Back from the firm that places bench-top pressing and test cells in electronics plants. They own the cells, run them and pay for every repair, so a fitter must be able to do the usual jobs on site.

They need a compact linear actuator module: one electrically driven table sliding along a closed body. Volume is 1,000 a year.

**Work**
- Stroke 200 mm, always level, with 10 kg on the table.
- 400 N rated at up to 100 mm/s; 800 N peak at up to 40 mm/s, taken at the table's face.
- Repeat within 0.1 mm. It must find home and sense both ends by itself.

**Fit**
- At most 100 mm wide, 600 mm long and 80 mm from bed to table top. One fitter lifts it in at arm's length: 5.5 kg at most.
- The beds exist: eight M5 screws from below, in two rows 54 mm apart at 80 mm pitch. The bed stops 50 mm beyond the first pair. The module may overhang there, and the wiring comes up from below.
- The tooling plates exist: eight M4 screws in two rows 70 mm apart, at 15 and 30 mm either side of the middle, and two 4 mm dowels 70 mm apart on the middle line.

**Supply**
- 24 V, 3 A at most, with RS-485 commands. One cable per axis, and no separate control box.

**Surroundings and upkeep**
- Indoors, dry, behind guards; IP20 will do.
- Grease it while it is bolted down. Change the electronics without disturbing the drive's alignment.

They will go ahead if our works cost stays near €400.

We can mill, turn, saw, weld, press and laser-cut sheet, mould small plastics and build circuit boards. Regular suppliers do castings, forgings, extrusions, gears, springs, plating and catalogue motion parts.

The designer's answer:

**Thrust from a 24 V supply**

The axis must give 400 N at 100 mm/s, which is 40 W at the table, from 72 W at the plug. It must also push 800 N slowly. A belt is cheap, but 800 N on a 20-tooth pulley of 3 mm pitch (19.1 mm across) is 800 × 0.00955 = 7.6 N m, so it needs a gearbox. A trapezoidal screw runs at roughly 40% efficiency. With 4 mm lead it would take 0.64 N m at 1,500 rpm, too much for a small motor on 24 V.

I choose a 12 mm ball screw with 4 mm lead. At 81% overall efficiency the rated torque is 400 × 0.004 / (2π × 0.81) = 0.31 N m, and the peak is 0.63 N m. A NEMA 23 stepper, 56 mm long, gives 0.2 N m per ampere. Limited to 3.6 A that is 0.72 N m when slow, and I estimate 0.38 N m at 1,500 rpm. A 16 × 5 screw would need 0.79 N m at peak thrust, above that 0.72, so the smaller screw stays. It is a rolled C7 screw, because a ground one would spend the cost aim on accuracy that nobody asked for.

Between its bearings the screw runs about 341 mm. Even on a 10 mm core with plain end supports it whirls only near 10,000 rpm.

A motor folded alongside would save length but make the body 66 + 56.4 = 122 mm wide, against 100 allowed. In line, the module is 539 mm long, so the motor goes in line and overhangs the bed.

**Carrying the push above the screw**

The table's face is 37.8 mm above the screw. Peak thrust there tips the carriage with 800 × 0.0378 = 30 N m. Two guide blocks 56 mm apart turn that into 540 N each, and half the payload makes it 590 N. The blocks bear 5.6 kN at rest and 3.9 kN running. One wide 24 mm rail with two short blocks is enough. Two narrow rails would add two blocks and a job of setting them parallel.

The screw's thrust goes into two 7000 angular contact bearings at the motor end. A steel plate clamps their outer rings against a selected shim. A lock nut clamps the inner rings between two turned collars. The 608 at the tail has 1 mm of free seat on each side, so the screw can grow.

**A closed body that lets the table out**

The base is a channel, 66 wide and 63 high, extruded in 6063-T6. It weighs about 1.2 kg. In steel it would add more than 2 kg and break the mass limit. At 1,000 a year extrusion dies pay, and they put a T-slot for the sensors and a duct for their leads into the walls at no machining cost. The walls are 10 mm thick around these grooves and thin to 5 mm in a bay above and a bay below them. Milling is left for the feet, rail seat, ends and holes.

The top is closed by a 30 mm cover strip. The table, also extruded, reaches down past it on two legs, each with a 3 mm neck in a slot 5.5 mm wide. Six countersunk M4 screws hold the legs to a milled nut housing. The tooling rows at 70 mm lead to a table 88 mm wide. It clears the body by 1 mm.

The drive block and tail plate are milled from 6061-T6. A casting die at perhaps €20,000 would add €20 to each piece in the first year and still leave every seat to be bored.

**Getting three things in line**

Rail, screw bearings and nut all constrain the same motion. Two dowels locate each end piece on the base, and the rail is pressed against one flank of its milled seat. The nut is left adjustable: its housing bore is 22.5 mm for a 22 mm body. Once the screw lies in both bearings, the carriage runs to the tail, and the four flange screws are tightened through 4.5 mm holes in the tail plate.

A jaw coupling joins motor and screw. Its set screws and the lock nut's screw are all reached through one window in the top of the drive block, under a short lid.

**One cable, and a driver behind the motor**

The driver board stands behind the motor on four steel pillars. The pillars also hold the motor's flange, so taking off cap, housing and board leaves motor and coupling untouched. Brass standoffs clamp the board and receive the cap's screws. They end 5.4 mm short of the cap, so the cap squeezes the housing against the drive block.

A magnet in a brass cup on the rear shaft faces an angle sensor on the board. An aluminium block takes the bridges' heat to the cap.

The flat supply lead leaves downwards through a moulded grommet, well past the bed's edge. The motor's wires pass a notch in the board. The sensor leads run in the wall's duct, through a slit bore in the drive block and along a holder glued to the motor's side, into which they snap. No cable moves with the carriage.

Two slotted sensors sit on the left wall, and a steel vane 1.52 mm thick on the table passes through their 6 mm slots. The near one also gives home. Polyurethane buffers stop the carriage 3 mm beyond each end of the stroke.

**Assembly and upkeep**

The rail goes in first, then the sensors. The carriage is built on a setting rail and run on from the end. Drive block, lock nut, tail plate, motor, board, housing and cap follow, and the cover strip, lid and access plugs come last.

For grease, the carriage brings each of two nipples to a plugged 12 mm hole in the right wall. One nipple serves the nut. The other serves both guide blocks through a small manifold. I set the interval at 100 km. To reach the guide screws, the vane comes off, the leg screws come out through two upper holes, and the table lifts out between the lips. The cover strip, which lies over the guide screws, is then unscrewed.

**Against the brief**

- Stroke 200 mm: met, with 206 mm between buffers.
- 400 N at 100 mm/s: to be tested; 0.31 N m needed against an estimated 0.38.
- 800 N at 40 mm/s: to be tested; I estimate it holds to 45 mm/s.
- 10 kg payload: met for a load centred on the table, with 590 N on the worse guide block at peak thrust; at the table's end it makes 660 N, against 5.6 kN.
- Repeat within 0.1 mm: to be tested.
- Home and end sensing: met; the 20 mm vane reaches the sensors, 220 mm apart, at 0 and 200 mm.
- Width 90.4 mm over sensors and table, length 539 mm, height 69.8 mm, against 100, 600 and 80: met.
- Mass: met on paper. My first allowance of 4.3 kg is too low: a tally of the pieces comes to 4.9 kg, so that is the mass I state, still under 5.5.
- Bed and tooling patterns: met, with eight M5 at 54 × 80 mm, eight M4 at 70 mm and ±15 and ±30 mm, and 4 mm dowel holes 70 mm apart.
- 24 V, 3 A: to be tested; I estimate 66 W at rated thrust and full speed.
- RS-485, one cable, no box: met, on the flat lead's four cores.
- IP20: to be tested; the leg slots stay open.
- Greasing in place: to be tested; the nut's nipple points 22.5° downwards, so on a wide bed a straight grease gun may foul the bed. Its line meets the bed 32 / tan 22.5° − 33 = 44 mm from the wall, so the fitters need an angled nozzle on a hose, which isn't in the model yet, and before release it must have greased the nut on such a bed.
- Changing the board with the drive undisturbed: met; the four pillars keep the motor clamped.
- Usual jobs on site: to be tested; a fitter must change board, motor and sensors on a bolted-down module.
- €400: not costed; parts, dies and hours must be priced before we promise it. The extrusions, rolled screw, stepper and absence of casting dies serve it.

Some weak spots remain. There is no brake, and the screw runs back under load, so the axis must lie level. Holding peak thrust puts 3.3 W in each bridge; at an estimated 17 K/W that is 56 K above the cap. This stays open until the cap's own temperature is worked out and the total compared with the bridges' limit. Peak thrust may act at most 37 mm above the table, where it reaches the 60 N m I allow in pitch. A 50 N push in the middle of the cover strip bends it about 2 mm, onto the carriage 1.3 mm below, so the strip must be made stiffer. The vane and sensors can pinch a finger, so the machine's guards are needed.

design.py (build123d, millimetres) builds the pieces and their assembly, and ends with product, the parts list, where each made piece names the folder of its shop programs. Its other words: bodies: what moves as one, the first standing still; joins: how the copies of a body hold; joints: a tree, each at 0 in the pose drawn; stops: copies that meet at the end of a range; couples: gears, screws, belts and cables; cables: drawn only; order: each copy with the way it comes from, and how far; show: about six seconds of the product at work; stands: false if it is held, hung or bolted down; mounted: what a wall, door or bench holds; carries: the load of its use; yearly: how many are made in a year; spec: the ratings, loads, sizes and flows of such a product; drives: what moves each axis; tools: tool points with their payload; unit: two parts of one bought reducer or screw. Part 1 of 2:

FILE: design.py
"""Compact ball-screw linear module: 200 mm stroke, in-line NEMA 23 closed-loop stepper, driver built in."""
import math

from build123d import *


# Body outline; heights are above the feet
BODY_W, BODY_TOP, CORNER_R = 66, 63, 3
SOLE_Z, SOLE_RELIEF_W = 0.5, 30.6
RIDGE_Z, RIDGE_FOOT_W, RIDGE_TOP_W, RIDGE_FOOT_R, RIDGE_TOP_R = 64.3, 32, 27, 4, 3
AXIS_Z = 32
EDGE, SMALL_EDGE = 0.5, 0.3  # edge breaks and lead-ins
SLIP_PLAY, RUN_GAP = 0.03, 0.05  # off a pilot that slips into its seat; inside a bought unit
PORT_DX, PORT_DZ, PORT_Z = 54, 30, 31.5
PORTS = [(i * PORT_DX / 2, PORT_Z + j * PORT_DZ / 2) for i in (-1, 1) for j in (-1, 1)]

# ISO metric screws and their holes
PITCH = {2: 0.4, 3: 0.5, 4: 0.7, 5: 0.8, 6: 1}
CLEAR = {2: 2.4, 3: 3.4, 4: 4.5}
CAP_HEAD = {3: (5.5, 2.5), 4: (7, 3)}  # ISO 4762: head, key
LOW_KEY, SET_KEY = {2: 1.3, 3: 2, 4: 2.5}, {3: 1.5, 4: 2}  # ISO 10642 and 7380; ISO 4026
SUNK_HEAD, BUTTON_HEAD, BUTTON_H, BUTTON_CROWN, BUTTON_RIM = 2.24, 1.9, 0.55, 0.8, 0.08  # ISO 10642 and 7380, in thread diameters
TAP_MOUTH, TAP_RUNOUT, DRILL_POINT = 0.2, 3, 140  # chamfer, pitches drilled past the thread, degrees
REAM_STOCK, REAM_RUNOUT, M4_SINK_D, M3_TAP = 0.2, 0.5, 8, 6

# Motor, NEMA 23
MOTOR_W, MOTOR_L, MOTOR_FLANGE, MOTOR_SQUARE = 56.4, 56, 5, 47.14
PILOT_D, PILOT_H = 38.1, 1.6
SHAFT_D, SHAFT_L, SHAFT_REAR_L, SHAFT_FLAT, SHAFT_PLAY = 8, 21, 6.5, 3.5, 0.02
ROTOR_D, ROTOR_L, SHAFT_FLAT_L, MOTOR_CORNER_R, MOTOR_NOTCH_R = 32, 32, 15, 4, 5
BUSH_X, BUSH_W, BUSH_L, BUSH_H, BUSH_PITCH = 23, 5, 13, 2, 2.5  # lead exit in the rear cover
MOTOR_HOLES = [(i * MOTOR_SQUARE / 2, AXIS_Z + j * MOTOR_SQUARE / 2) for i in (-1, 1) for j in (-1, 1)]

# End cap and motor housing
RECESS_D, RECESS_Z, CHANNEL_W, RECESS_BLEND = 42, 32.5, 20, 6
CAP_T, RECESS_DEPTH, CAP_SINK, CAP_TAP = 10, 2, 4.5, 7
HOUSING_L, HOUSING_WALL, HOUSING_SIDE, HOUSING_INNER_R = 105, 2, 1.5, 1.5
SPIGOT_H, SPIGOT_PLAY, SPIGOT_R = 2, 0.3, 2
ROOM_W, ROOM_H, ROOM_Z = BODY_W - 2 * HOUSING_SIDE, BODY_TOP - SOLE_Z - 2 * HOUSING_WALL, (BODY_TOP + SOLE_Z) / 2

# Supply lead and its grommet
LEAD_T, LEAD_END_Z = 1.8, -4  # its run to the machine is left off
LEAD_CORES, LEAD_Y, LEAD_SPLIT_Z = 4, 18, 7
NOTCH_W, NOTCH_L, LIP, LIP_T, GROMMET_TOP = 6, 15, 1.5, 0.8, 5.5

# Drive block
BLOCK_L, CHAMBER_D, CHAMBER_END, PILOT_DEPTH, THROAT_D = 70, 30, 50, 2.5, 21
WAIST_W, WAIST_H, WAIST_R = 44, 39, 4
WINDOW_W, WINDOW_L, WINDOW_Y, WINDOW_R, WINDOW_FLOOR = 22, 37, 28.5, 7, 41
BLOCK_GRIP = 32
WIREWAY_D, WIREWAY, SLIT_W, SLIT_DEPTH = 6.5, (-28.5, 38), 2.2, 4

# Base profile
BASE_L, FLOOR_Z, WALL_X, THIN_WALL_X, LIP_X, LIP_Z, WEB_R, TIP_R = 340, 7.5, 23, 28, 20.5, 60, 1.5, 0.5
WALL_BAYS = [(21, 28), (51, LIP_Z)]
SLOT_LIP, TSLOT_MOUTH, TSLOT_H, TSLOT_DEPTH = 1.5, 3.4, 6.5, 4.2
DUCT_Z, DUCT_H, DUCT_DEPTH, DUCT_MOUTH = 38.5, 4.5, 6, 3.3
DUCT_STRIP_L, DUCT_STRIP_T, DUCT_STRIP_LEG, DUCT_BARB, DUCT_RIB = 40, 2.3, 1.2, 0.6, 0.7
DUCT_STRIPS, DUCT_STRIP_PITCH = 4, 41
ACCESS_D, ACCESS_SINK_D, GREASE_PORT_Z = 12, 15, 19.5
ACCESS_PLUG_D, ACCESS_PLUG_L, ACCESS_PLUG_HEAD, ACCESS_PLUG_BORE, ACCESS_PLUG_GRIP = 14, 5, 1, 8, 0.5
MOUTH_Z = DUCT_Z + DUCT_H - DUCT_MOUTH
MOUNT_PITCH, MOUNT_COUNT, MOUNT_TAP, PORT_TAP = 80, 4, 10, 10
MOUNTS = [(i * PORT_DX / 2, BASE_L / 2 + (k - (MOUNT_COUNT - 1) / 2) * MOUNT_PITCH) for i in (-1, 1) for k in range(MOUNT_COUNT)]
DOWEL_D, DOWEL_L, DOWEL_SUNK, DOWEL_HOLE, DOWEL_PLAY, DOWEL_Z = 4, 12, 7, 6, 0.02, 7.5
DOWELS = [(i * PORT_DX / 2, DOWEL_Z) for i in (-1, 1)]

# Tail plate, cover strip and lid
TAIL_T, TAIL_SINK, TAIL_SEAT, TAIL_RELIEF_D, TAIL_RELIEF, TAIL_FLOAT = 14, 5, 9, 16, 11.5, 1
COVER_W, COVER_T, COVER_TOP, COVER_BED_W, COVER_GAP, COVER_SCREW_DX = 30, 5, 63.8, 31, 0.5, 18
LID_L, LID_SCREW_END, COVER_SCREW_END = 56, 4.5, 7
COVER_Z = COVER_TOP - COVER_T
COVER_START = LID_L + 2 * COVER_GAP
COVER_L = BLOCK_L + BASE_L + TAIL_T - COVER_START
BLOCK_COVER_SCREWS = [(i * COVER_SCREW_DX / 2, y) for y in (COVER_GAP + LID_SCREW_END, COVER_GAP + LID_L - LID_SCREW_END, COVER_START + COVER_SCREW_END) for i in (-1, 1)]
TAIL_COVER_SCREWS = [(i * COVER_SCREW_DX / 2, TAIL_T - COVER_SCREW_END) for i in (-1, 1)]

# Linear guide MGW12 with two MGW12C blocks
RAIL_W, RAIL_H, RAIL_L, RAIL_PITCH, RAIL_SCREWS, RAIL_SINK, RAIL_Z, RAIL_PLAY = 24, 8.5, 320, 40, 8, 4.5, 6.5, 0.4
RAIL_SEAT_X = RAIL_PLAY / 2  # the seat's left flank is the rail's datum; all the play lies on the right
RACE_D, RACE_Z = 2.4, 6
GUIDE_W, GUIDE_H, GUIDE_L, GUIDE_STEEL_L, GUIDE_UNDER, GUIDE_DX, GUIDE_DY, GUIDE_TAP = 40, 14, 46.1, 31.3, 3.4, 28, 15, 3.6
GUIDE_PITCH, OIL_HOLE_D, OIL_HOLE_DEPTH, OIL_HOLE_DROP = 56, 2, 2, 2.8
RAIL_HOLES = [(k - (RAIL_SCREWS - 1) / 2) * RAIL_PITCH for k in range(RAIL_SCREWS)]
GUIDE_HOLES = [(i * GUIDE_DX / 2, j * GUIDE_DY / 2) for i in (-1, 1) for j in (-1, 1)]
GUIDE_YS = [j * GUIDE_PITCH / 2 for j in (-1, 1)]
GUIDE_SCREWS = [(x, middle + y) for middle in GUIDE_YS for x, y in GUIDE_HOLES]

# Ball screw SFU1204, its bearings and coupling
SCREW_D, SCREW_LEAD, SCREW_NOSE, LOCK_THREAD_L, LOCK_PITCH = 12, 4, 11, 11, 1
LOCK_NUT_AF, LOCK_NUT_T, LOCK_SCREW_L = 17, 8, 4  # its socket, 24 across, passes down the coupling chamber
TAIL_KEY, TAIL_KEY_DEPTH = 4, 6  # for an ISO 2936 key
NUT_D, NUT_L, NUT_FLANGE_D, NUT_FLANGE_T, NUT_FLATS, NUT_PCD = 22, 27, 42, 8, 30, 32
THRUST_BORE, THRUST_D, THRUST_W, THRUST_RING = 10, 26, 8, 15.1  # bearing 7000
SHIM_BORE, SHIM_T = 19, 0.5  # DIN 988
TAIL_BORE, TAIL_D, TAIL_W, TAIL_RING = 8, 22, 7, 12.5  # bearing 608
CLIP_GROOVE_D, CLIP_D, CLIP_T, CLIP_MOUTH, CLIP_PLAY, TAIL_STUB = 6, 12, 0.7, 5.2, 0.05, 2.5  # DIN 6799
COLLAR_D, COLLAR_BORE, COLLAR_L = 14, 10.1, 5
PLATE_W, PLATE_H, PLATE_T, PLATE_R, PLATE_DX, PLATE_DZ = 40, 30, 3.04, 4, 30, 21
PLATE_HOLES = [(i * PLATE_DX / 2, j * PLATE_DZ / 2) for i in (-1, 1) for j in (-1, 1)]
HUB_D, HUB_L, SPIDER_T, SPIDER_LEG, SPIDER_CORE, JAW_L, SET_SCREW_L = 20, 10, 10, 5, 9, 9, 6
BUFFER_D, BUFFER_L, BUFFER_STUD, BUFFER_TAP, BUFFER_Z = 10, 15, 8, 9.2, 53

# Nut housing
SLIDER_L, SLIDER_TOP, SHOULDER_Z, TONGUE_PLAY, SLIDER_BORE, DATUM_W, DATUM_H = 104, 57.5, 46, 0.06, 22.5, 2, 3
SLIDER_Z = RAIL_Z + GUIDE_H
GUIDE_SINK_D, GUIDE_SEAT_Z, UNDERCUT_W, UNDERCUT_H, NUT_TAP = 6.5, 42.5, 12, 3, 9.5
NUT_HOLES = [(NUT_PCD / 2 * math.cos(math.radians(a)), AXIS_Z + NUT_PCD / 2 * math.sin(math.radians(a))) for a in (0, 45, 135, 180)]
LEG_SCREWS, LEG_SCREW_Z, LEG_TAP = (-28, 0, 28), 52, 9.5
ACCESS_HOLES = [(-BODY_W / 2, LEG_SCREW_Z), (BODY_W / 2, LEG_SCREW_Z), (BODY_W / 2, GREASE_PORT_Z)]

# Greasing
NUT_NIPPLE, GUIDE_NIPPLE = (6, 7, 4.5), (3, 4, 3.5)  # thread, across flats, shank
NIPPLE_H, GREASE_WAY_D, NUT_OIL_ANGLE, NUT_OIL_TAP = 3, 1.2, 202.5, 6
MANIFOLD_L, MANIFOLD_W, MANIFOLD_H, MANIFOLD_TAP, MANIFOLD_SCREW_X, GALLERY_L = 39, 8, 5, 5, -16, 20
TUBE_L, TUBE_SEAT, TUBE_GRIP = 5, 2.2, 0.1
MANIFOLD_END = MANIFOLD_L - GUIDE_W / 2
TUBE_Y = (GUIDE_PITCH - GUIDE_L) / 2 + OIL_HOLE_DEPTH - TUBE_L

# Table
TABLE_W, TABLE_R, TABLE_UNDER, TABLE_TOP, TABLE_DIP_W, TABLE_DIP_Z = 88, 5, 64, 69.8, 48.6, 69.5
TUNNEL_W, TUNNEL_Z, TUNNEL_R, EAVE_X, EAVE_Z = 22, 66.5, 1.7, 13.7, 64.7
LEG_IN, LEG_OUT, HAUNCH_X, HAUNCH_Z, INNER_HAUNCH_Z = 16, 19, 20.5, 63, 63.5
TABLE_L, FOOT_OUT, FOOT_TOP = 80, 20, 58
TOOL_DX, TOOL_ROWS = 70, (-30, -15, 15, 30)
TOOL_HOLES = [(i * TOOL_DX / 2, y) for i in (-1, 1) for y in TOOL_ROWS]
TOOL_DOWELS = [(i * TOOL_DX / 2, 0) for i in (-1, 1)]

# Sensor vane and limit sensors
VANE_T, VANE_TOP, VANE_STEP, VANE_STEP_Z, VANE_SHOULDER_Z, VANE_TIP_Z, VANE_SHOULDER_R, VANE_TIP_R = 1.52, 69.3, 5, 59, 55, 46, 2, 1
VANE_BEND_R = 0.8  # the least that the sheet bears
VANE_W, BLADE_W, VANE_SCREWS, VANE_SCREW_Z, VANE_TAP = 50, 20, (-20, 20), 66.2, 5.5
SENSOR_W, SENSOR_H, SENSOR_Z, FORK_W, FORK_DEPTH, FORK_X, EAR_T, EAR_H = 13.4, 22.2, 30.7, 6, 9, 6.6, 3, 6.2
SENSOR_T, EAR_PITCH, EAR_HOLE, SENSOR_LEAD_D, SENSOR_LEAD_Z, LEAD_ROOM, LEAD_EASE = 6.4, 19, 3.2, 2, 41.8, 1.15, 10
NUT_BAR_L, NUT_BAR_W = 28, 6
HOLDER_L, HOLDER_W, HOLDER_H, HOLDER_BACK, HOLDER_RIB = 50, 12, 2.8, 0.7, 1
GROOVE_W, GROOVE_H, GROOVE_MOUTH, GROOVE_NECK_H = 2.1, 1.9, 1.6, 2.4
TSLOT_Z = SENSOR_Z + EAR_H / 2

# Pillars, encoder magnet and board
PILLAR_AF, PILLAR_L, PILLAR_STUD, PILLAR_TAP, MOTOR_TAP, RELIEF_D, RELIEF_W = 7, 64, 12, 8, 9, 3, 1.5
STANDOFF_L, STANDOFF_STUD, STANDOFF_TAP = 25, 8, 10
CUP_D, CUP_L, CUP_SEAT, CUP_VENT, MAGNET_D, MAGNET_T, MAGNET_SEAT_D = 11, 9, 5, 3, 6, 2.5, 6.1
BOARD_W, BOARD_T, BOARD_R, BOARD_HOLE, BOARD_NOTCH_W, BOARD_NOTCH_DEPTH, BOARD_NOTCH_R = 57, 1.6, 3, 4.3, 24, 3.5, 1
# Connectors: ways, pitch, length, width, height, height when mated, hole
SUPPLY_PLUG = (4, 3.96, 17.7, 9.7, 9.4, 16.5, 1.7)  # JST VH, shrouded
MOTOR_PLUG = (5, 3.96, 21.7, 9.7, 9.4, 16.5, 1.7)  # JST VH, shrouded
SENSOR_PLUG = (3, 1.25, 5.5, 3.2, 4.2, 5.7, 0.5)  # Molex PicoBlade
PEG_DX, PEG_DY, PEG_HOLE, PEG_L = -1.5, 3.4, 1.45, 2  # polarising peg of a shrouded VH header, from pin 1
PIN_PLAY = 0.2
PLUG_GRIP = 0.06
SUPPLY_AT, MOTOR_AT, SENSORS_AT = (-7, -13, 0), (19, 4, 270), [(-16, 3, 90), (-16, 10, 90)]  # on the board: x, y, turn
MOTOR_WAYS, MOTOR_WIRE_D, MOTOR_WIRE_X, CORE_D = (0, 1, 3, 4), 1.5, 28, 1.6
SENSOR_WIRE_X, SENSOR_SLACK = -28, 15

# Heat block between the bridges and the cap
HEAT_X, HEAT_W, HEAT_H, HEAT_FOOT_H, HEAT_FOOT_T, HEAT_SCREW_PITCH = 8, 10, 24, 42, 5, 33
PAD_T, PAD_GAP = 2, 1.6
HEAT_SCREWS = [(HEAT_X, AXIS_Z + j * HEAT_SCREW_PITCH / 2) for j in (-1, 1)]

# Stations along the axis, from the cap's face
STROKE = 200
BLOCK_Y = CAP_T + HOUSING_L
MOTOR_Y = BLOCK_Y - SPIGOT_H
BOARD_Y = MOTOR_Y - MOTOR_FLANGE - PILLAR_L
HEAT_Y = CAP_T + SPIGOT_H
HEAT_L = BOARD_Y - BOARD_T - PAD_GAP - HEAT_Y
CUP_Y = MOTOR_Y - MOTOR_L - SHAFT_REAR_L + CUP_SEAT
BASE_Y = BLOCK_Y + BLOCK_L
MID_Y = BASE_Y + BASE_L / 2
TAIL_Y = BASE_Y + BASE_L
THRUST_SEAT = 2 * THRUST_W + SHIM_T
THRUST_Y = BASE_Y - 2 * THRUST_W
LOCK_Y = THRUST_Y - COLLAR_L
SPIDER_Y = MOTOR_Y + SHAFT_L
SCREW_Y = SPIDER_Y + SPIDER_T
SENSOR_YS = [MID_Y + i * (STROKE + BLADE_W) / 2 for i in (-1, 1)]
HOME_Y = MID_Y - STROKE / 2
OVERRUN = (BASE_L - SLIDER_L - STROKE) / 2 - BUFFER_L
BED_Z = -LEAD_END_Z  # the machine's bed, which the feet are bolted to; the lead hangs below it

ON = (Align.CENTER, Align.CENTER, Align.MIN)
UNDER = (Align.CENTER, Align.CENTER, Align.MAX)
UPWARD = (Align.CENTER, Align.MIN)
DOWNWARD = (Align.CENTER, Align.MAX)
ALONG = (0, 1, 0)


def fore(x, y, z):
    """A place whose z points to the motor end and whose y points up."""
    return Plane((x, y, z), (1, 0, 0), (0, -1, 0)).location


def aft(x, y, z):
    """A place whose z points to the tail and whose y points up."""
    return Plane((x, y, z), (-1, 0, 0), (0, 1, 0)).location


def flank(x, y, z):
    """A place whose z points sideways, away from the middle, and whose y points up."""
    side = math.copysign(1, x)
    return Plane((x, y, z), (0, side, 0), (side, 0, 0)).location


def below(x, y, z):
    return Location((x, y, z), (180, 0, 0))


def on_board(x, y, turn):
    return fore(x, BOARD_Y - BOARD_T, AXIS_Z + y) * Rot(0, 0, turn)


def oil_hole(depth=0.0):
    """A place in the oil hole in the rim of the ball nut's flange; its z points outward."""
    return Rot(0, 0, NUT_OIL_ANGLE) * Pos(NUT_FLANGE_D / 2 - depth, 0, NUT_FLANGE_T / 2) * Rot(0, 90, 0)


def both_sides(half):
    """A symmetric outline from the corners of its right half."""
    return half + [(-x, *rest) for x, *rest in reversed(half)]


def outline(corners, plane=Plane.XZ):
    """A sketch through corners (u, v) or (u, v, radius)."""
    with BuildSketch(plane) as sketch:
        Polygon(*[c[:2] for c in corners], align=None)
        for u, v, radius in [c for c in corners if len(c) == 3]:
            fillet(sketch.vertices().sort_by_distance((u, v, 0))[0], radius)
    return sketch.sketch


def stepped_hole(*steps):
    """Cuts a hole through (diameter, depth) steps at each current location."""
    with BuildPart() as cutter:
        revolve(outline([(0, 0), (0, -steps[-1][1]), *[(d / 2, -depth) for d, depth in reversed(steps) if d]]), Axis.Z)
    add(cutter.part, mode=Mode.SUBTRACT)


def mouth(d, depth=0, edge=EDGE):
    return (d + 2 * edge, depth), (d, depth + edge)


def point(d):
    """Length of a drill's point."""
    return d / 2 / math.tan(math.radians(DRILL_POINT / 2))


def tapped_hole(size, depth):
    core, drilled = size - PITCH[size], depth + TAP_RUNOUT * PITCH[size]
    stepped_hole(*mouth(size, edge=TAP_MOUTH), (size, depth), (core, depth), (core, drilled), (0, drilled + point(core)))


def dowel_hole(depth):
    d, core, drilled = DOWEL_D + DOWEL_PLAY, DOWEL_D - REAM_STOCK, depth + REAM_RUNOUT
    stepped_hole(*mouth(d, edge=SMALL_EDGE), (d, depth), (core, depth), (core, drilled), (0, drilled + point(core)))


def sunk_hole(size, depth):
    head = SUNK_HEAD * size
    stepped_hole((head, 0), (CLEAR[size], (head - CLEAR[size]) / 2), (CLEAR[size], depth))


# Sections across the axis: corners (x, z, radius), anticlockwise
PLAIN_SECTION = both_sides([(BODY_W / 2, SOLE_Z, CORNER_R), (BODY_W / 2, BODY_TOP, CORNER_R)])
RIDGED_SECTION = both_sides([*PLAIN_SECTION[:2], (RIDGE_FOOT_W / 2, BODY_TOP, RIDGE_FOOT_R), (RIDGE_TOP_W / 2, RIDGE_Z, RIDGE_TOP_R)])
ROOM_SECTION = both_sides([(ROOM_W / 2, ROOM_Z + j * ROOM_H / 2, HOUSING_INNER_R) for j in (-1, 1)])
SPIGOT_X = ROOM_W / 2 - SPIGOT_PLAY
SPIGOT_SECTION = both_sides([(SPIGOT_X, ROOM_Z + j * (ROOM_H / 2 - SPIGOT_PLAY), SPIGOT_R) for j in (-1, 1)])
WAISTED_SECTION = both_sides([
    SPIGOT_SECTION[0], (SPIGOT_X, PORT_Z - WAIST_H / 2, SPIGOT_R), (WAIST_W / 2, PORT_Z - WAIST_H / 2, WAIST_R),
    (WAIST_W / 2, PORT_Z + WAIST_H / 2, WAIST_R), (SPIGOT_X, PORT_Z + WAIST_H / 2, SPIGOT_R), SPIGOT_SECTION[1]])
RIDGE_SLOPE = (RIDGE_Z - BODY_TOP) / (RIDGE_FOOT_W - RIDGE_TOP_W)
COVER_SECTION = both_sides([
    (COVER_W / 2, COVER_Z, TIP_R), (COVER_W / 2, COVER_TOP - (COVER_W - RIDGE_TOP_W) * RIDGE_SLOPE, TIP_R), (RIDGE_TOP_W / 2, COVER_TOP, RIDGE_TOP_R)])
DUCT_STRIP_SECTION = [(0, 0), (SLOT_LIP, 0), (SLOT_LIP, -DUCT_BARB), (DUCT_STRIP_T - DUCT_BARB, -DUCT_BARB), (DUCT_STRIP_T, 0),
                      (DUCT_STRIP_T, DUCT_MOUTH - DUCT_STRIP_LEG, TIP_R), (SLOT_LIP + DUCT_DEPTH, DUCT_MOUTH - DUCT_STRIP_LEG, TIP_R),
                      (SLOT_LIP + DUCT_DEPTH, DUCT_MOUTH, TIP_R), (DUCT_STRIP_T, DUCT_MOUTH), (SLOT_LIP, DUCT_MOUTH + DUCT_RIB),
                      (SLOT_LIP - EDGE, DUCT_MOUTH + DUCT_RIB), (EDGE, DUCT_MOUTH), (0, DUCT_MOUTH)]
GROOVE_X = (HOLDER_RIB + GROOVE_W) / 2
GROOVE_SECTION = both_sides([(GROOVE_MOUTH / 2, HOLDER_H), (GROOVE_MOUTH / 2, GROOVE_NECK_H), (GROOVE_W / 2, GROOVE_H), (GROOVE_W / 2, HOLDER_BACK, TIP_R)])
HOLDER_SECTION = both_sides([
    (HOLDER_W / 2, 0), (HOLDER_W / 2, HOLDER_RIB, TIP_R), (2 * GROOVE_X + HOLDER_RIB / 2, HOLDER_RIB, TIP_R),
    (2 * GROOVE_X + HOLDER_RIB / 2, HOLDER_H, TIP_R), *[(GROOVE_X + x, *rest) for x, *rest in GROOVE_SECTION]])


def base_section(stock=0.0):
    """A channel whose walls each have a T-slot for the sensors and a duct for their leads; stock is what the extrusion carries on its feet."""
    side, lip = BODY_W / 2, BODY_W / 2 - SLOT_LIP
    slot_floor, duct_floor, duct_top = lip - TSLOT_DEPTH, lip - DUCT_DEPTH, DUCT_Z + DUCT_H
    (low_0, low_1), (high_0, high_1) = WALL_BAYS
    pad = [(side - CORNER_R - 2 * stock, -stock), (side - CORNER_R - stock, 0)] if stock else []
    return both_sides([
        (SOLE_RELIEF_W / 2, SOLE_Z), (SOLE_RELIEF_W / 2, -stock), *pad, (side, 0, CORNER_R),
        (side, TSLOT_Z - TSLOT_MOUTH / 2, TIP_R), (lip, TSLOT_Z - TSLOT_MOUTH / 2), (lip, TSLOT_Z - TSLOT_H / 2),
        (slot_floor, TSLOT_Z - TSLOT_H / 2, TIP_R), (slot_floor, TSLOT_Z + TSLOT_H / 2, TIP_R),
        (lip, TSLOT_Z + TSLOT_H / 2), (lip, TSLOT_Z + TSLOT_MOUTH / 2), (side, TSLOT_Z + TSLOT_MOUTH / 2, TIP_R),
        (side, MOUTH_Z, TIP_R), (lip, MOUTH_Z, TIP_R), (lip, DUCT_Z, TIP_R),
        (duct_floor, DUCT_Z, TIP_R), (duct_floor, duct_top, TIP_R), (side, duct_top, TIP_R),
        (side, BODY_TOP, CORNER_R), (LIP_X, BODY_TOP, TIP_R), (LIP_X, high_1, TIP_R),
        (THIN_WALL_X, high_1, WEB_R), (THIN_WALL_X, high_0, WEB_R), (WALL_X, high_0, WEB_R),
        (WALL_X, low_1, WEB_R), (THIN_WALL_X, low_1, WEB_R), (THIN_WALL_X, low_0, WEB_R), (WALL_X, low_0, WEB_R),
        (WALL_X, FLOOR_Z, WEB_R)])


def table_section(stock=0.0):
    """A plate on two legs that pass either side of the cover strip; stock is what the extrusion carries on its fitting faces."""
    cheek = [(LEG_IN, SLIDER_TOP + stock), (LEG_IN - stock, SLIDER_TOP)] if stock else []
    return both_sides([
        (TUNNEL_W / 2, TUNNEL_Z, TUNNEL_R), (TUNNEL_W / 2, EAVE_Z), (EAVE_X, EAVE_Z), (LEG_IN, INNER_HAUNCH_Z), *cheek,
        (LEG_IN - stock, SHOULDER_Z - stock), (FOOT_OUT, SHOULDER_Z - stock), (FOOT_OUT, FOOT_TOP),
        (LEG_OUT, FOOT_TOP + FOOT_OUT - LEG_OUT), (LEG_OUT, HAUNCH_Z, WEB_R), (HAUNCH_X, TABLE_UNDER, WEB_R),
        (TABLE_W / 2 + stock, TABLE_UNDER), (TABLE_W / 2 + stock, TABLE_TOP + stock),
        (TABLE_DIP_W / 2, TABLE_TOP + stock), (TABLE_DIP_W / 2, TABLE_DIP_Z)])


def notch(grow, z, end=0.0, start=0.0):
    """The round-ended notch for the grommet, seen from above; end is the y of the housing's end."""
    with BuildSketch(Plane.XY.offset(z)) as sketch:
        with Locations((0, end + start)):
            Rectangle(NOTCH_W + 2 * grow, NOTCH_L - NOTCH_W / 2 - start, align=UPWARD)
        with Locations((0, end + NOTCH_L - NOTCH_W / 2)):
            Circle(NOTCH_W / 2 + grow)
    return sketch.sketch


def end_edges(part, *ys):
    return [e for y in ys for e in part.edges().filter_by_position(Axis.Y, y - 0.01, y + 0.01)]


def cover_bed(start, end):
    with Locations((0, (start + end) / 2, COVER_Z)):
        Box(COVER_BED_W, end - start, COVER_T, align=ON, mode=Mode.SUBTRACT)


# Made pieces

def make_end_cap():
    """Its screws go into the standoffs, on the NEMA 23 square; these end short of it, so that it clamps the housing against the drive block."""
    with BuildPart() as cap:
        extrude(outline(RIDGED_SECTION), CAP_T, ALONG)
        extrude(outline(SPIGOT_SECTION), CAP_T + SPIGOT_H, ALONG)
        with BuildSketch(Plane.XZ) as recess:
            with Locations((0, RECESS_Z)):
                Circle(RECESS_D / 2)
                Rectangle(CHANNEL_W, RECESS_Z, align=DOWNWARD)
            fillet(recess.vertices().group_by(Axis.Y)[1], RECESS_BLEND)
        extrude(amount=-RECESS_DEPTH, mode=Mode.SUBTRACT)
        chamfer(end_edges(cap, 0, CAP_T + SPIGOT_H), EDGE)
        with Locations(*[fore(x, 0, z) for x, z in MOTOR_HOLES]):
            stepped_hole(*mouth(M4_SINK_D), (M4_SINK_D, CAP_SINK), (CLEAR[4], CAP_SINK), (CLEAR[4], CAP_T + SPIGOT_H))
        with Locations(*[fore(x, 0, z) for x, z in PORTS]):
            tapped_hole(4, CAP_TAP)
        with Locations(*[aft(x, HEAT_Y, z) for x, z in HEAT_SCREWS]):
            tapped_hole(3, M3_TAP)
    return cap.part


def make_heat_block():
    """Stands on the cap and presses the gap pad onto the board, over the vias of the two bridges."""
    with BuildPart() as block:
        Box(HEAT_W, HEAT_FOOT_H, HEAT_FOOT_T, align=ON)
        Box(HEAT_W, HEAT_H, HEAT_L, align=ON)
        with GridLocations(0, HEAT_SCREW_PITCH, 1, 2):
            Hole(CLEAR[3] / 2)
    return block.part


def make_motor_housing():
    with BuildPart() as housing:
        extrude(outline(RIDGED_SECTION), HOUSING_L, ALONG)
        extrude(outline(ROOM_SECTION), HOUSING_L, ALONG, mode=Mode.SUBTRACT)
        chamfer(housing.faces().sort_by(Axis.Y)[-1].inner_wires()[0].edges(), EDGE)
        extrude(notch(0, SOLE_Z), HOUSING_WALL, mode=Mode.SUBTRACT)
        extrude(notch(LIP, SOLE_Z), LIP_T, mode=Mode.SUBTRACT)
    return housing.part


def grommet_body():
    """Its groove takes the housing's wall, and it lies flush outside; its origin is on the lead's axis."""
    end = CAP_T - LEAD_Y
    with BuildPart() as body:
        extrude(notch(LIP, SOLE_Z, end), LIP_T)
        extrude(notch(0, SOLE_Z, end), HOUSING_WALL)
        extrude(notch(LIP, SOLE_Z + HOUSING_WALL, end, SPIGOT_H + EDGE), GROMMET_TOP - SOLE_Z - HOUSING_WALL)
    return body.part


def make_grommet():
    """Moulded on the lead."""
    with BuildPart() as grommet:
        add(grommet_body())
        add(make_supply_lead(), mode=Mode.SUBTRACT)
    return grommet.part


def make_lead_holder():
    """Bonded to the motor's side. The sensors' leads snap into its grooves and can slide along them; its ribs keep the housing off them."""
    with BuildPart() as holder:
        extrude(outline(HOLDER_SECTION), HOLDER_L / 2, both=True)
    return holder.part


def make_drive_block():
    with BuildPart() as block:
        extrude(outline(PLAIN_SECTION), BLOCK_L, ALONG)
        extrude(outline(WAISTED_SECTION), -SPIGOT_H, ALONG)
        chamfer(end_edges(block, -SPIGOT_H, BLOCK_L), EDGE)
        cover_bed(-SPIGOT_H, BLOCK_L)
        with Locations(fore(0, -SPIGOT_H, AXIS_Z)):  # NEMA 23 pilot, coupling chamber
            stepped_hole(*mouth(PILOT_D), (PILOT_D, PILOT_DEPTH), (CHAMBER_D, PILOT_DEPTH), (CHAMBER_D, SPIGOT_H + CHAMBER_END))
        with Locations(aft(0, BLOCK_L, AXIS_Z)):  # H7 seat of the two 7000 bearings
            stepped_hole(*mouth(THRUST_D), (THRUST_D, THRUST_SEAT), (THROAT_D, THRUST_SEAT), (THROAT_D, BLOCK_L - CHAMBER_END))
        with BuildSketch(Plane.XY.offset(WINDOW_FLOOR)):
            with Locations((0, WINDOW_Y)):
                RectangleRounded(WINDOW_W, WINDOW_L, WINDOW_R)
        extrude(amount=COVER_Z - WINDOW_FLOOR, mode=Mode.SUBTRACT)
        with Locations(*[fore(x, 0, z) for x, z in PORTS]):
            CounterBoreHole(CLEAR[4] / 2, M4_SINK_D / 2, BLOCK_L - BLOCK_GRIP)
        with Locations(fore(WIREWAY[0], 0, WIREWAY[1]), aft(WIREWAY[0], BLOCK_L, WIREWAY[1])):
            stepped_hole(*mouth(WIREWAY_D), (WIREWAY_D, BLOCK_L / 2))
        with Locations((-BODY_W / 2, 0, MOUTH_Z)):  # the sensors' leads are laid in from the side, with their plugs on
            Box(SLIT_DEPTH, BLOCK_L, SLIT_W, align=Align.MIN, mode=Mode.SUBTRACT)
        with Locations(*[fore(x, -SPIGOT_H, z) for x, z in MOTOR_HOLES]):
            tapped_hole(4, MOTOR_TAP)
        with Locations(*[aft(x, BLOCK_L, AXIS_Z + z) for x, z in PLATE_HOLES]):
            tapped_hole(3, M3_TAP)
        with Locations(aft(0, BLOCK_L, BUFFER_Z)):
            tapped_hole(4, BUFFER_TAP)
        with Locations(*[aft(x, BLOCK_L, z) for x, z in DOWELS]):
            dowel_hole(DOWEL_HOLE)
        with Locations(*[(x, y, COVER_Z) for x, y in BLOCK_COVER_SCREWS]):
            tapped_hole(3, M3_TAP)
    return block.part


def make_base_profile():
    with BuildPart() as base:
        extrude(outline(base_section()), BASE_L, ALONG)
        with Locations((RAIL_SEAT_X, BASE_L / 2, RAIL_Z)):  # seat of the MGW12 rail
            Box(RAIL_W + RAIL_PLAY, BASE_L, FLOOR_Z - RAIL_Z, align=ON, mode=Mode.SUBTRACT)
        with Locations(*[below(0, BASE_L / 2 + y, SOLE_Z) for y in RAIL_HOLES]):
            stepped_hole(*mouth(4, edge=TAP_MOUTH), (4, RAIL_Z))
        with Locations(*[below(x, y, 0) for x, y in MOUNTS]):
            tapped_hole(5, MOUNT_TAP)
        for end, y in ((fore, 0), (aft, BASE_L)):
            with Locations(*[end(x, y, z) for x, z in PORTS]):
                tapped_hole(4, PORT_TAP)
            with Locations(*[end(x, y, z) for x, z in DOWELS]):
                dowel_hole(DOWEL_SUNK)
        with Locations(*[flank(x, BASE_L / 2, z) for x, z in ACCESS_HOLES]):
            stepped_hole((ACCESS_SINK_D, 0), (ACCESS_SINK_D, ACCESS_PLUG_HEAD), *mouth(ACCESS_D, ACCESS_PLUG_HEAD), (ACCESS_D, BODY_W / 2 - WALL_X + EDGE))
    return base.part


def make_tail_plate():
    """Two dowels set it on the base profile, as two set the drive block, so that both bearing seats are in line with the rail."""
    with BuildPart() as plate:
        extrude(outline(PLAIN_SECTION), TAIL_T, ALONG)
        chamfer(end_edges(plate, 0, TAIL_T), EDGE)
        cover_bed(0, TAIL_T)
        with Locations(fore(0, 0, AXIS_Z)):  # H7 seat in which the 608 bearing floats
            stepped_hole(*mouth(TAIL_D), (TAIL_D, TAIL_SEAT), (TAIL_RELIEF_D, TAIL_SEAT), (TAIL_RELIEF_D, TAIL_RELIEF))
        with Locations(*[aft(x, TAIL_T, z) for x, z in PORTS]):
            stepped_hole(*mouth(M4_SINK_D), (M4_SINK_D, TAIL_SINK), (CLEAR[4], TAIL_SINK), (CLEAR[4], TAIL_T))
        with Locations(*[fore(x, 0, z) for x, z in NUT_HOLES]):  # a driver reaches the ball nut's flange screws through these
            Hole(CLEAR[4] / 2)
        with Locations(fore(0, 0, BUFFER_Z)):
            tapped_hole(4, BUFFER_TAP)
        with Locations(*[fore(x, 0, z) for x, z in DOWELS]):
            dowel_hole(DOWEL_HOLE)
        with Locations(*[(x, y, COVER_Z) for x, y in TAIL_COVER_SCREWS]):
            tapped_hole(3, M3_TAP)
    return plate.part


def strip_holes(length, end):
    return [(i * COVER_SCREW_DX / 2, y, COVER_TOP) for y in (end, length - end) for i in (-1, 1)]


def cover_length(length, end):
    with BuildPart() as strip:
        extrude(outline(COVER_SECTION), length, ALONG)
        with Locations(*strip_holes(length, end)):
            sunk_hole(3, COVER_T)
    return strip.part


def make_cover_strip():
    return cover_length(COVER_L, COVER_SCREW_END)


def make_coupling_lid():
    return cover_length(LID_L, LID_SCREW_END)


def make_duct_strip():
    """Short lengths close the duct and leave each sensor 27 to slide inward; for more, one is moved to the sensor's other side.
    Its leg stops on the floor, its barb catches behind the lip, and its rib is squeezed by the roof."""
    with BuildPart() as strip:
        extrude(outline(DUCT_STRIP_SECTION), DUCT_STRIP_L / 2, both=True)
    return strip.part


def make_nut_housing():
    """The datum faces of both guide blocks lie against the shoulder under its left side, which squares the flange face to the rail."""
    tongue = LEG_IN - TONGUE_PLAY / 2
    with BuildPart() as housing:
        extrude(outline(both_sides([
            (UNDERCUT_W / 2, SLIDER_Z + UNDERCUT_H), (UNDERCUT_W / 2, SLIDER_Z), (GUIDE_W / 2, SLIDER_Z), (GUIDE_W / 2, SHOULDER_Z),
            (tongue, SHOULDER_Z), (tongue, SLIDER_TOP - EDGE), (tongue - EDGE, SLIDER_TOP)])), SLIDER_L / 2, both=True)
        with Locations((-(GUIDE_W + DATUM_W) / 2, 0, SHOULDER_Z)):
            Box(DATUM_W, SLIDER_L, SHOULDER_Z - SLIDER_Z + DATUM_H, align=UNDER)
        with Locations(aft(0, SLIDER_L / 2, AXIS_Z)):  # bore in which the SFU1204 nut can be set in line
            stepped_hole(*mouth(SLIDER_BORE), (SLIDER_BORE, SLIDER_L))
        with Locations(*[aft(x, SLIDER_L / 2, z) for x, z in NUT_HOLES]):
            tapped_hole(4, NUT_TAP)
        with Locations(*[(x, y, SLIDER_TOP) for x, y in GUIDE_SCREWS]):
            CounterBoreHole(CLEAR[3] / 2, GUIDE_SINK_D / 2, SLIDER_TOP - GUIDE_SEAT_Z)
        with Locations(*[flank(i * tongue, y, LEG_SCREW_Z) for i in (-1, 1) for y in LEG_SCREWS]):
            tapped_hole(4, LEG_TAP)
        with Locations(below(MANIFOLD_SCREW_X, 0, SLIDER_Z)):
            tapped_hole(3, M3_TAP)
    return housing.part


def make_grease_manifold():
    """Hangs between the guide blocks, with its end against the datum shoulder, and feeds the oil hole of each from one nipple."""
    gallery = 3 - PITCH[3]
    with BuildPart() as manifold:
        with Locations((MANIFOLD_END - MANIFOLD_L / 2, 0, 0)):
            Box(MANIFOLD_L, MANIFOLD_W, MANIFOLD_H, align=UNDER)
        with Locations(flank(MANIFOLD_END, 0, -MANIFOLD_H / 2)):
            stepped_hole(*mouth(3, edge=TAP_MOUTH), (3, MANIFOLD_TAP), (gallery, MANIFOLD_TAP), (gallery, GALLERY_L), (0, GALLERY_L + point(gallery)))
        with Locations(fore(0, -MANIFOLD_W / 2, -OIL_HOLE_DROP), aft(0, MANIFOLD_W / 2, -OIL_HOLE_DROP)):
            stepped_hole(*mouth(OIL_HOLE_D, edge=SMALL_EDGE), (OIL_HOLE_D, TUBE_SEAT), (GREASE_WAY_D, TUBE_SEAT), (GREASE_WAY_D, MANIFOLD_W / 2))
        with Locations((MANIFOLD_SCREW_X, 0, 0)):
            Hole(CLEAR[3] / 2)
    return manifold.part


def make_table():
    with BuildPart() as table:
        extrude(outline(table_section()), TABLE_L / 2, both=True)
        fillet([e for e in table.edges().filter_by(Axis.Z) if abs(e.center().X) > TABLE_W / 2 - EDGE], TABLE_R)
        with Locations(*[(x, y, TABLE_TOP) for x, y in TOOL_HOLES]):
            stepped_hole(*mouth(4, edge=TAP_MOUTH), (4, TABLE_TOP - TABLE_UNDER))
        with Locations(*[(x, y, TABLE_TOP) for x, y in TOOL_DOWELS]):
            stepped_hole(*mouth(DOWEL_D, edge=SMALL_EDGE), (DOWEL_D, TABLE_TOP - TABLE_UNDER))
        with Locations(*[flank(i * FOOT_OUT, y, LEG_SCREW_Z) for i in (-1, 1) for y in LEG_SCREWS]):
            sunk_hole(4, FOOT_OUT - LEG_IN)
        with Locations(*[flank(-TABLE_W / 2, y, VANE_SCREW_Z) for y in VANE_SCREWS]):
            tapped_hole(2, VANE_TAP)
    return table.part


def make_sensor_vane():
    """Its origin lies on the face that meets the table's edge."""
    inner, outer = VANE_BEND_R, VANE_BEND_R + VANE_T
    with BuildPart() as vane:
        extrude(outline([
            (0, VANE_TOP), (-VANE_T, VANE_TOP), (-VANE_T, VANE_STEP_Z, outer), (VANE_STEP - VANE_T, VANE_STEP_Z, inner),
            (VANE_STEP - VANE_T, VANE_TIP_Z), (VANE_STEP, VANE_TIP_Z), (VANE_STEP, VANE_STEP_Z + VANE_T, outer),
            (0, VANE_STEP_Z + VANE_T, inner)]), VANE_W / 2, both=True)
        extrude(outline(both_sides([
            (BLADE_W / 2, VANE_TIP_Z, VANE_TIP_R), (BLADE_W / 2, VANE_SHOULDER_Z, VANE_TIP_R),
            (VANE_W / 2, VANE_SHOULDER_Z, VANE_SHOULDER_R), (VANE_W / 2, VANE_TOP, VANE_TIP_R)]), Plane.YZ), 2 * VANE_STEP, both=True, mode=Mode.INTERSECT)
        with Locations(*[flank(-VANE_T, y, VANE_SCREW_Z) for y in VANE_SCREWS]):
            sunk_hole(2, VANE_T)
    return vane.part


def make_bearing_plate():
    """Seats on the drive block, and clamps the outer rings of the face-to-face pair against the shim."""
    with BuildPart() as plate:
        with BuildSketch():
            RectangleRounded(PLATE_W, PLATE_H, PLATE_R)
            Circle(THROAT_D / 2, mode=Mode.SUBTRACT)
            with Locations(*PLATE_HOLES):
                Circle(CLEAR[3] / 2, mode=Mode.SUBTRACT)
        extrude(amount=PLATE_T)
    return plate.part


def make_nut_bar():
    with BuildPart() as bar:
        with BuildSketch():
            RectangleRounded(NUT_BAR_L, NUT_BAR_W, WEB_R)
        extrude(amount=PLATE_T)
        with GridLocations(EAR_PITCH, 0, 2, 1):
            Hole(3 / 2)
    return bar.part


def make_bearing_collar():
    with BuildPart() as collar:
        Cylinder(COLLAR_D / 2, COLLAR_L, align=ON)
        Hole(COLLAR_BORE / 2)
        chamfer(collar.edges().filter_by(GeomType.CIRCLE), SMALL_EDGE)
    return collar.part


def hexagon_bar(flats, length):
    """Adds a hexagon from z = 0, its corners turned off at both ends."""
    with BuildSketch() as section:
        RegularPolygon(flats / 2, 6, major_radius=False)
    extrude(section.sketch, length)
    face, bevel = flats / 2 - TAP_MOUTH, flats / 8
    revolve(outline([(0, 0), (face, 0), (face + bevel, bevel), (face + bevel, length - bevel), (face, length), (0, length)]), Axis.Z, mode=Mode.INTERSECT)


def shank(d, length):
    """Adds a shank below z = 0, with its point."""
    tip = 0.12 * d
    revolve(outline([(0, 0), (0, -length), (d / 2 - tip, -length), (d / 2, tip - length), (d / 2, 0)]), Axis.Z)


def make_motor_pillar():
    with BuildPart() as pillar:
        hexagon_bar(PILLAR_AF, PILLAR_L)
        revolve(outline([(0, 0), (0, -PILLAR_STUD), (4 / 2 - EDGE, -PILLAR_STUD), (4 / 2, EDGE - PILLAR_STUD),
                         (4 / 2, -RELIEF_W), (RELIEF_D / 2, -RELIEF_W), (RELIEF_D / 2, 0)]), Axis.Z)
        with Locations((0, 0, PILLAR_L)):
            tapped_hole(4, PILLAR_TAP)
    return pillar.part


def make_magnet_cup():
    """Brass keeps the steel shaft out of the magnet's field; the vent lets the glue's air out."""
    with BuildPart() as cup:
        Cylinder(CUP_D / 2, CUP_L, align=ON)
        chamfer(cup.edges().filter_by(GeomType.CIRCLE), SMALL_EDGE)
        Hole(CUP_VENT / 2)
        with Locations(below(0, 0, 0)):
            stepped_hole(*mouth(SHAFT_D, edge=SMALL_EDGE), (SHAFT_D, CUP_SEAT))
        with Locations((0, 0, CUP_L)):
            stepped_hole(*mouth(MAGNET_SEAT_D, edge=SMALL_EDGE), (MAGNET_SEAT_D, MAGNET_T))
    return cup.part


def ways(connector):
    count, pitch = connector[:2]
    return [(k - (count - 1) / 2) * pitch for k in range(count)]


def peg(connector):
    return ways(connector)[0] + PEG_DX, PEG_DY


BOARD_OUTLINE = both_sides([  # notched for the motor's wires on the right, and for the sensors' leads on the left
    (BOARD_W / 2, -BOARD_W / 2, BOARD_R), (BOARD_W / 2, -BOARD_NOTCH_W / 2, BOARD_NOTCH_R),
    (BOARD_W / 2 - BOARD_NOTCH_DEPTH, -BOARD_NOTCH_W / 2, BOARD_NOTCH_R), (BOARD_W / 2 - BOARD_NOTCH_DEPTH, BOARD_NOTCH_W / 2, BOARD_NOTCH_R),
    (BOARD_W / 2, BOARD_NOTCH_W / 2, BOARD_NOTCH_R), (BOARD_W / 2, BOARD_W / 2, BOARD_R)])


def make_driver_board():
    with BuildPart() as board:
        extrude(outline(BOARD_OUTLINE, Plane.XY), BOARD_T)
        with GridLocations(MOTOR_SQUARE, MOTOR_SQUARE, 2, 2):
            Hole(BOARD_HOLE / 2)
        for connector, (x, y, turn) in [(SUPPLY_PLUG, SUPPLY_AT), (MOTOR_PLUG, MOTOR_AT), *[(SENSOR_PLUG, at) for at in SENSORS_AT]]:
            with Locations(Location((x, y), turn)), Locations(*[(way, 0) for way in ways(connector)]):
                Hole(connector[-1] / 2)
        for connector, (x, y, turn) in [(SUPPLY_PLUG, SUPPLY_AT), (MOTOR_PLUG, MOTOR_AT)]:
            with Locations(Location((x, y), turn)), Locations(peg(connector)):
                Hole(PEG_HOLE / 2)
    return board.part


# Bought parts; balls, tracks, windings and contacts are left out

def make_motor_stator():
    with BuildPart() as motor:
        with BuildSketch():
            RectangleRounded(MOTOR_W, MOTOR_W, MOTOR_CORNER_R)
        extrude(amount=-MOTOR_L)
        with BuildSketch(Plane.XY.offset(-MOTOR_FLANGE)):
            with GridLocations(MOTOR_SQUARE + 2 * MOTOR_NOTCH_R, MOTOR_SQUARE + 2 * MOTOR_NOTCH_R, 2, 2):
                RectangleRounded(4 * MOTOR_NOTCH_R, 4 * MOTOR_NOTCH_R, MOTOR_NOTCH_R)
        extrude(amount=-MOTOR_L, mode=Mode.SUBTRACT)
        Cylinder((PILOT_D - SLIP_PLAY) / 2, PILOT_H, align=ON)
        with BuildSketch(Plane.XY.offset(-MOTOR_L)), Locations((-BUSH_X, 0)):
            SlotOverall(BUSH_L, BUSH_W, rotation=90)
        extrude(amount=-BUSH_H)
        with GridLocations(MOTOR_SQUARE, MOTOR_SQUARE, 2, 2):
            Hole(CLEAR[4] / 2)
        Hole(SHAFT_D / 2 + SHAFT_PLAY)
        with Locations((0, 0, -MOTOR_L / 2)):
            Cylinder(ROTOR_D / 2 + RUN_GAP, ROTOR_L + 2 * EDGE, mode=Mode.SUBTRACT)
    return motor.part


def shaft_flat(z, length):
    with Locations((0, SHAFT_FLAT, z)):
        Box(SHAFT_D, SHAFT_D, length, align=(Align.CENTER, Align.MIN, Align.MIN), mode=Mode.SUBTRACT)


def make_motor_rotor():
    with BuildPart() as rotor:
        with Locations((0, 0, SHAFT_L)):
            Cylinder((SHAFT_D - SHAFT_PLAY) / 2, SHAFT_L + MOTOR_L + SHAFT_REAR_L, align=UNDER)
        chamfer(rotor.edges().filter_by(GeomType.CIRCLE), SMALL_EDGE)
        with Locations((0, 0, -MOTOR_L / 2)):
            Cylinder(ROTOR_D / 2, ROTOR_L)
        shaft_flat(SHAFT_L - SHAFT_FLAT_L, SHAFT_FLAT_L)
    return rotor.part


def spider_cross():
    with BuildSketch() as cross:
        Rectangle(HUB_D, SPIDER_LEG)
        Rectangle(SPIDER_LEG, HUB_D)
        Circle(SPIDER_CORE / 2)
        Circle(HUB_D / 2, mode=Mode.INTERSECT)
    return cross.sketch


def make_coupling_hub():
    with BuildPart() as hub:
        with BuildSketch():
            with PolarLocations(0, 2):
                Rectangle(HUB_D, HUB_D, align=Align.MIN)
            Circle(HUB_D / 2, mode=Mode.INTERSECT)
            add(spider_cross(), mode=Mode.SUBTRACT)
        extrude(amount=JAW_L)
        Cylinder(HUB_D / 2, HUB_L, align=UNDER)
        Hole(SHAFT_D / 2)
        with Locations(aft(0, 0, -HUB_L / 2)):
            Cylinder(4 / 2, HUB_D, align=ON, mode=Mode.SUBTRACT)
    return hub.part


def make_coupling_spider():
    with BuildPart() as spider:
        extrude(spider_cross(), SPIDER_T)
    return spider.part


def make_ball_screw():
    """From the driven end: nose with a flat, M10 x 1, thrust journal, ball track, tail journal with a clip groove and a hexagon socket."""
    track = BASE_Y + COLLAR_L - SCREW_Y
    journal = TAIL_Y + TAIL_FLOAT - SCREW_Y
    steps = [(SHAFT_D - SHAFT_PLAY, SCREW_NOSE), (THRUST_BORE, track), (SCREW_D, journal), (TAIL_BORE, journal + TAIL_W),
             (CLIP_GROOVE_D, journal + TAIL_W + CLIP_T + CLIP_PLAY), (TAIL_BORE, journal + TAIL_W + TAIL_STUB)]
    with BuildPart() as screw:
        for (d, end), start in zip(steps, [0] + [end for _, end in steps]):
            with Locations((0, 0, start)):
                Cylinder(d / 2, end - start, align=ON)
        rims = screw.edges().filter_by(GeomType.CIRCLE).sort_by(Axis.Z)
        chamfer([rims[0], rims[-1]], SMALL_EDGE)
        shaft_flat(0, HUB_L)
        key_socket(TAIL_KEY, steps[-1][1], TAIL_KEY_DEPTH)
    return screw.part


def make_ball_nut():
    with BuildPart() as nut:
        with BuildSketch():
            Circle(NUT_FLANGE_D / 2)
            Rectangle(2 * NUT_FLANGE_D, NUT_FLATS, mode=Mode.INTERSECT)
            for start in (-45, 135):
                with PolarLocations(NUT_PCD / 2, 3, start, 135):
                    Circle(CLEAR[4] / 2, mode=Mode.SUBTRACT)
        extrude(amount=NUT_FLANGE_T)
        Cylinder((NUT_D - SLIP_PLAY) / 2, NUT_L, align=UNDER)
        chamfer(nut.edges().sort_by(Axis.Z)[0], EDGE)
        Hole(SCREW_D / 2 + SLIP_PLAY)
        with Locations(oil_hole()):
            stepped_hole((6, 0), (6, NUT_OIL_TAP), (OIL_HOLE_D, NUT_OIL_TAP), (OIL_HOLE_D, NUT_FLANGE_D / 2))
    return nut.part


def rail_section(play=0.0):
    with BuildSketch(Plane.XZ) as section:
        Rectangle(RAIL_W + 2 * play, RAIL_H + play, align=UPWARD)
        with Locations((-RAIL_W / 2, RACE_Z), (RAIL_W / 2, RACE_Z)):
            Circle(RACE_D / 2 - play, mode=Mode.SUBTRACT)
    return section.sketch


def make_guide_rail():
    with BuildPart() as rail:
        extrude(rail_section(), RAIL_L / 2, both=True)
        chamfer(rail.edges().filter_by(Axis.Y).group_by(Axis.Z)[0], SMALL_EDGE)
        with Locations(*[(0, y, RAIL_H) for y in RAIL_HOLES]):
            CounterBoreHole(CLEAR[4] / 2, M4_SINK_D / 2, RAIL_SINK)
    return rail.part


def make_guide_block():
    with BuildPart() as block:
        with Locations((0, 0, GUIDE_UNDER)):
            Box(GUIDE_W, GUIDE_STEEL_L, GUIDE_H - GUIDE_UNDER, align=ON)
            chamfer(block.edges().filter_by(Axis.Y).group_by(Axis.Z)[-1], SMALL_EDGE)
            Box(GUIDE_W - 2 * EDGE, GUIDE_L, GUIDE_H - GUIDE_UNDER - EDGE, align=ON)  # ball returns and wipers
        extrude(rail_section(SLIP_PLAY), GUIDE_L, both=True, mode=Mode.SUBTRACT)
        with Locations(*[(x, y, GUIDE_H) for x, y in GUIDE_HOLES]):
            Hole(3 / 2, GUIDE_TAP)
        with Locations(fore(0, -GUIDE_L / 2, GUIDE_H - OIL_HOLE_DROP), aft(0, GUIDE_L / 2, GUIDE_H - OIL_HOLE_DROP)):
            Hole(OIL_HOLE_D / 2, OIL_HOLE_DEPTH + EDGE)
    return block.part


def make_grease_nipple(d, flats, length):
    funnel = flats * 2 / 3
    with BuildPart() as nipple:
        hexagon_bar(flats, NIPPLE_H)
        shank(d, length)
        with Locations((0, 0, NIPPLE_H)):
            stepped_hole((funnel, 0), (GREASE_WAY_D, point(funnel)), (GREASE_WAY_D, NIPPLE_H + length))
    return nipple.part


def make_grease_tube():
    with BuildPart() as tube:
        Cylinder((OIL_HOLE_D + TUBE_GRIP) / 2, TUBE_L, align=ON)
        Hole(GREASE_WAY_D / 2)
    return tube.part


def make_access_plug():
    with BuildPart() as plug:
        Cylinder((ACCESS_D + ACCESS_PLUG_GRIP) / 2, ACCESS_PLUG_L, align=UNDER)
        chamfer(plug.edges().sort_by(Axis.Z)[0], EDGE)
        Hole(ACCESS_PLUG_BORE / 2)
        Cylinder(ACCESS_PLUG_D / 2, ACCESS_PLUG_HEAD, align=UNDER)
    return plug.part

def make_gap_pad():
    with BuildPart() as pad:
        Box(HEAT_W, HEAT_H, PAD_T, align=ON)
    return pad.part


def make_bearing_ring(bore, outside, width, outer=False):
    with BuildPart() as ring:
        Cylinder(outside / 2, width, align=ON)
        if outer:
            chamfer(ring.edges().filter_by(GeomType.CIRCLE), SMALL_EDGE)
        Hole(bore / 2 + (RUN_GAP if outer else 0))
    return ring.part


def make_lock_nut():
    with BuildPart() as nut:
        hexagon_bar(LOCK_NUT_AF, LOCK_NUT_T)
        Hole(THRUST_BORE / 2)
        with Locations(aft(0, 0, LOCK_NUT_T / 2)):
            Cylinder(3 / 2, LOCK_NUT_AF, align=ON, mode=Mode.SUBTRACT)
    return nut.part


def make_tail_clip():
    with BuildPart() as clip:
        with BuildSketch():
            Circle(CLIP_D / 2)
            Circle(CLIP_GROOVE_D / 2, mode=Mode.SUBTRACT)
            Rectangle(CLIP_D, CLIP_MOUTH, align=(Align.MIN, Align.CENTER), mode=Mode.SUBTRACT)
        extrude(amount=CLIP_T)
    return clip.part


def make_buffer():
    with BuildPart() as buffer:
        Cylinder(BUFFER_D / 2, BUFFER_L, align=ON)
        fillet(buffer.edges().sort_by(Axis.Z)[-1], WEB_R)
        shank(4, BUFFER_STUD)
    return buffer.part


def make_limit_sensor():
    """Its origin is the lower edge of the face that lies on the wall."""
    outward = (Align.MAX, Align.CENTER, Align.MIN)
    with BuildPart() as sensor:
        Box(SENSOR_W, SENSOR_T, SENSOR_H, align=outward)
        with Locations((-FORK_X, 0, SENSOR_H)):
            Box(FORK_W, SENSOR_T, FORK_DEPTH, align=UNDER, mode=Mode.SUBTRACT)
        with BuildSketch(Plane.YZ), Locations((0, EAR_H / 2)):
            SlotCenterToCenter(EAR_PITCH, EAR_H)
            with GridLocations(EAR_PITCH, 0, 2, 1):
                Circle(EAR_HOLE / 2, mode=Mode.SUBTRACT)
        extrude(amount=-EAR_T)
    return sensor.part


def make_supply_lead():
    with BuildPart() as lead:
        with BuildSketch(Plane.XY.offset(LEAD_END_Z)):
            SlotOverall(LEAD_CORES * LEAD_T, LEAD_T, rotation=90)
        extrude(amount=LEAD_SPLIT_Z - LEAD_END_Z)
    return lead.part


def plug_section(connector, grip=0.0):
    """A plug's body, standing on the socket's floor."""
    _, _, length, width, height, _, _ = connector
    wall = width / 8
    with BuildSketch(Plane.XY.offset(height / 4)) as section:
        Rectangle(length - 2 * wall + grip, width - 2 * wall + grip)
        Rectangle(length / 4, width / 2, align=UPWARD)  # one key for its two ribs
    return section.sketch


def make_socket(connector):
    _, _, length, width, height, _, hole = connector
    with BuildPart() as socket:
        Box(length, width, height, align=ON)
        extrude(plug_section(connector), height, mode=Mode.SUBTRACT)
        with Locations(*[(way, 0) for way in ways(connector)]):
            Cylinder((hole - PIN_PLAY) / 2, 2 * BOARD_T, align=UNDER)
    return socket.part


def make_polarised_socket(connector):
    """Its peg finds a hole in the board one way round only."""
    with BuildPart() as socket:
        add(make_socket(connector))
        with Locations(peg(connector)):
            Cylinder((PEG_HOLE - PIN_PLAY) / 2, PEG_L, align=UNDER)
        chamfer(socket.edges(Select.LAST).sort_by(Axis.Z)[0], SMALL_EDGE)
    return socket.part


def make_plug(connector):
    height, mated = connector[4:6]
    with BuildPart() as plug:
        extrude(plug_section(connector, PLUG_GRIP), mated - height / 4)
    return plug.part


def make_standoff():
    with BuildPart() as standoff:
        hexagon_bar(PILLAR_AF, STANDOFF_L)
        shank(4, STANDOFF_STUD)
        with Locations((0, 0, STANDOFF_L)):
            Hole(4 / 2, STANDOFF_TAP)
    return standoff.part


def key_socket(key, top, depth):
    with BuildSketch(Plane.XY.offset(top)) as socket:
        RegularPolygon(key / 2, 6, major_radius=False)
    extrude(socket.sketch, -depth, mode=Mode.SUBTRACT)


def make_cap_screw(d, length):
    head, key = CAP_HEAD[d]
    with BuildPart() as screw:
        Cylinder(head / 2, d, align=ON)
        chamfer(screw.edges().sort_by(Axis.Z)[-1], d / 10)
        shank(d, length)
        key_socket(key, d, 0.55 * d)
    return screw.part


def make_sunk_screw(d, length):
    with BuildPart() as screw:
        Cone(d / 2, SUNK_HEAD * d / 2, (SUNK_HEAD - 1) * d / 2, align=UNDER)
        shank(d, length)
        key_socket(LOW_KEY[d], 0, 0.44 * d)
    return screw.part


def make_button_screw(d, length):
    radius, height = BUTTON_HEAD * d / 2, BUTTON_H * d
    crown, rim = (BUTTON_CROWN * d / 2, height), (radius, BUTTON_RIM * d)
    with BuildPart() as screw:
        with BuildSketch(Plane.XZ):
            with BuildLine():
                Polyline(crown, (0, height), (0, 0), (radius, 0), rim)
                RadiusArc(rim, crown, -d)
            make_face()
        revolve(axis=Axis.Z)
        shank(d, length)
        key_socket(LOW_KEY[d], height, d / 3)
    return screw.part


def make_set_screw(d, length):
    with BuildPart() as screw:
        shank(d, length)
        key_socket(SET_KEY[d], 0, 0.4 * length)
    return screw.part


def make_pin(d, length, edge):
    with BuildPart() as pin:
        Cylinder(d / 2, length, align=ON)
        chamfer(pin.edges().filter_by(GeomType.CIRCLE), edge)
    return pin.part


if __name__ == "__main__":
    m4x10, m4x16, m4x20, m4x40 = (make_cap_screw(4, length) for length in (10, 16, 20, 40))
    m3x8, m3x10, m3x25 = (make_cap_screw(3, length) for length in (8, 10, 25))
    vane_screw, cover_screw, leg_screw = make_sunk_screw(2, 6), make_sunk_screw(3, 10), make_sunk_screw(4, 12)
    sensor_screw, flange_screw = make_button_screw(3, 8), make_button_screw(4, 16)
    set_screw, dowel = make_set_screw(4, SET_SCREW_L), make_pin(DOWEL_D, DOWEL_L, 0.4)
    thrust_inner = make_bearing_ring(THRUST_BORE, THRUST_RING, THRUST_W)
    thrust_outer = make_bearing_ring(THRUST_RING, THRUST_D, THRUST_W, outer=True)
    collar, hub, buffer, pillar, standoff = make_bearing_collar(), make_coupling_hub(), make_buffer(), make_motor_pillar(), make_standoff()
    sensor, nut_bar, sensor_socket, sensor_plug = make_limit_sensor(), make_nut_bar(), make_socket(SENSOR_PLUG), make_plug(SENSOR_PLUG)
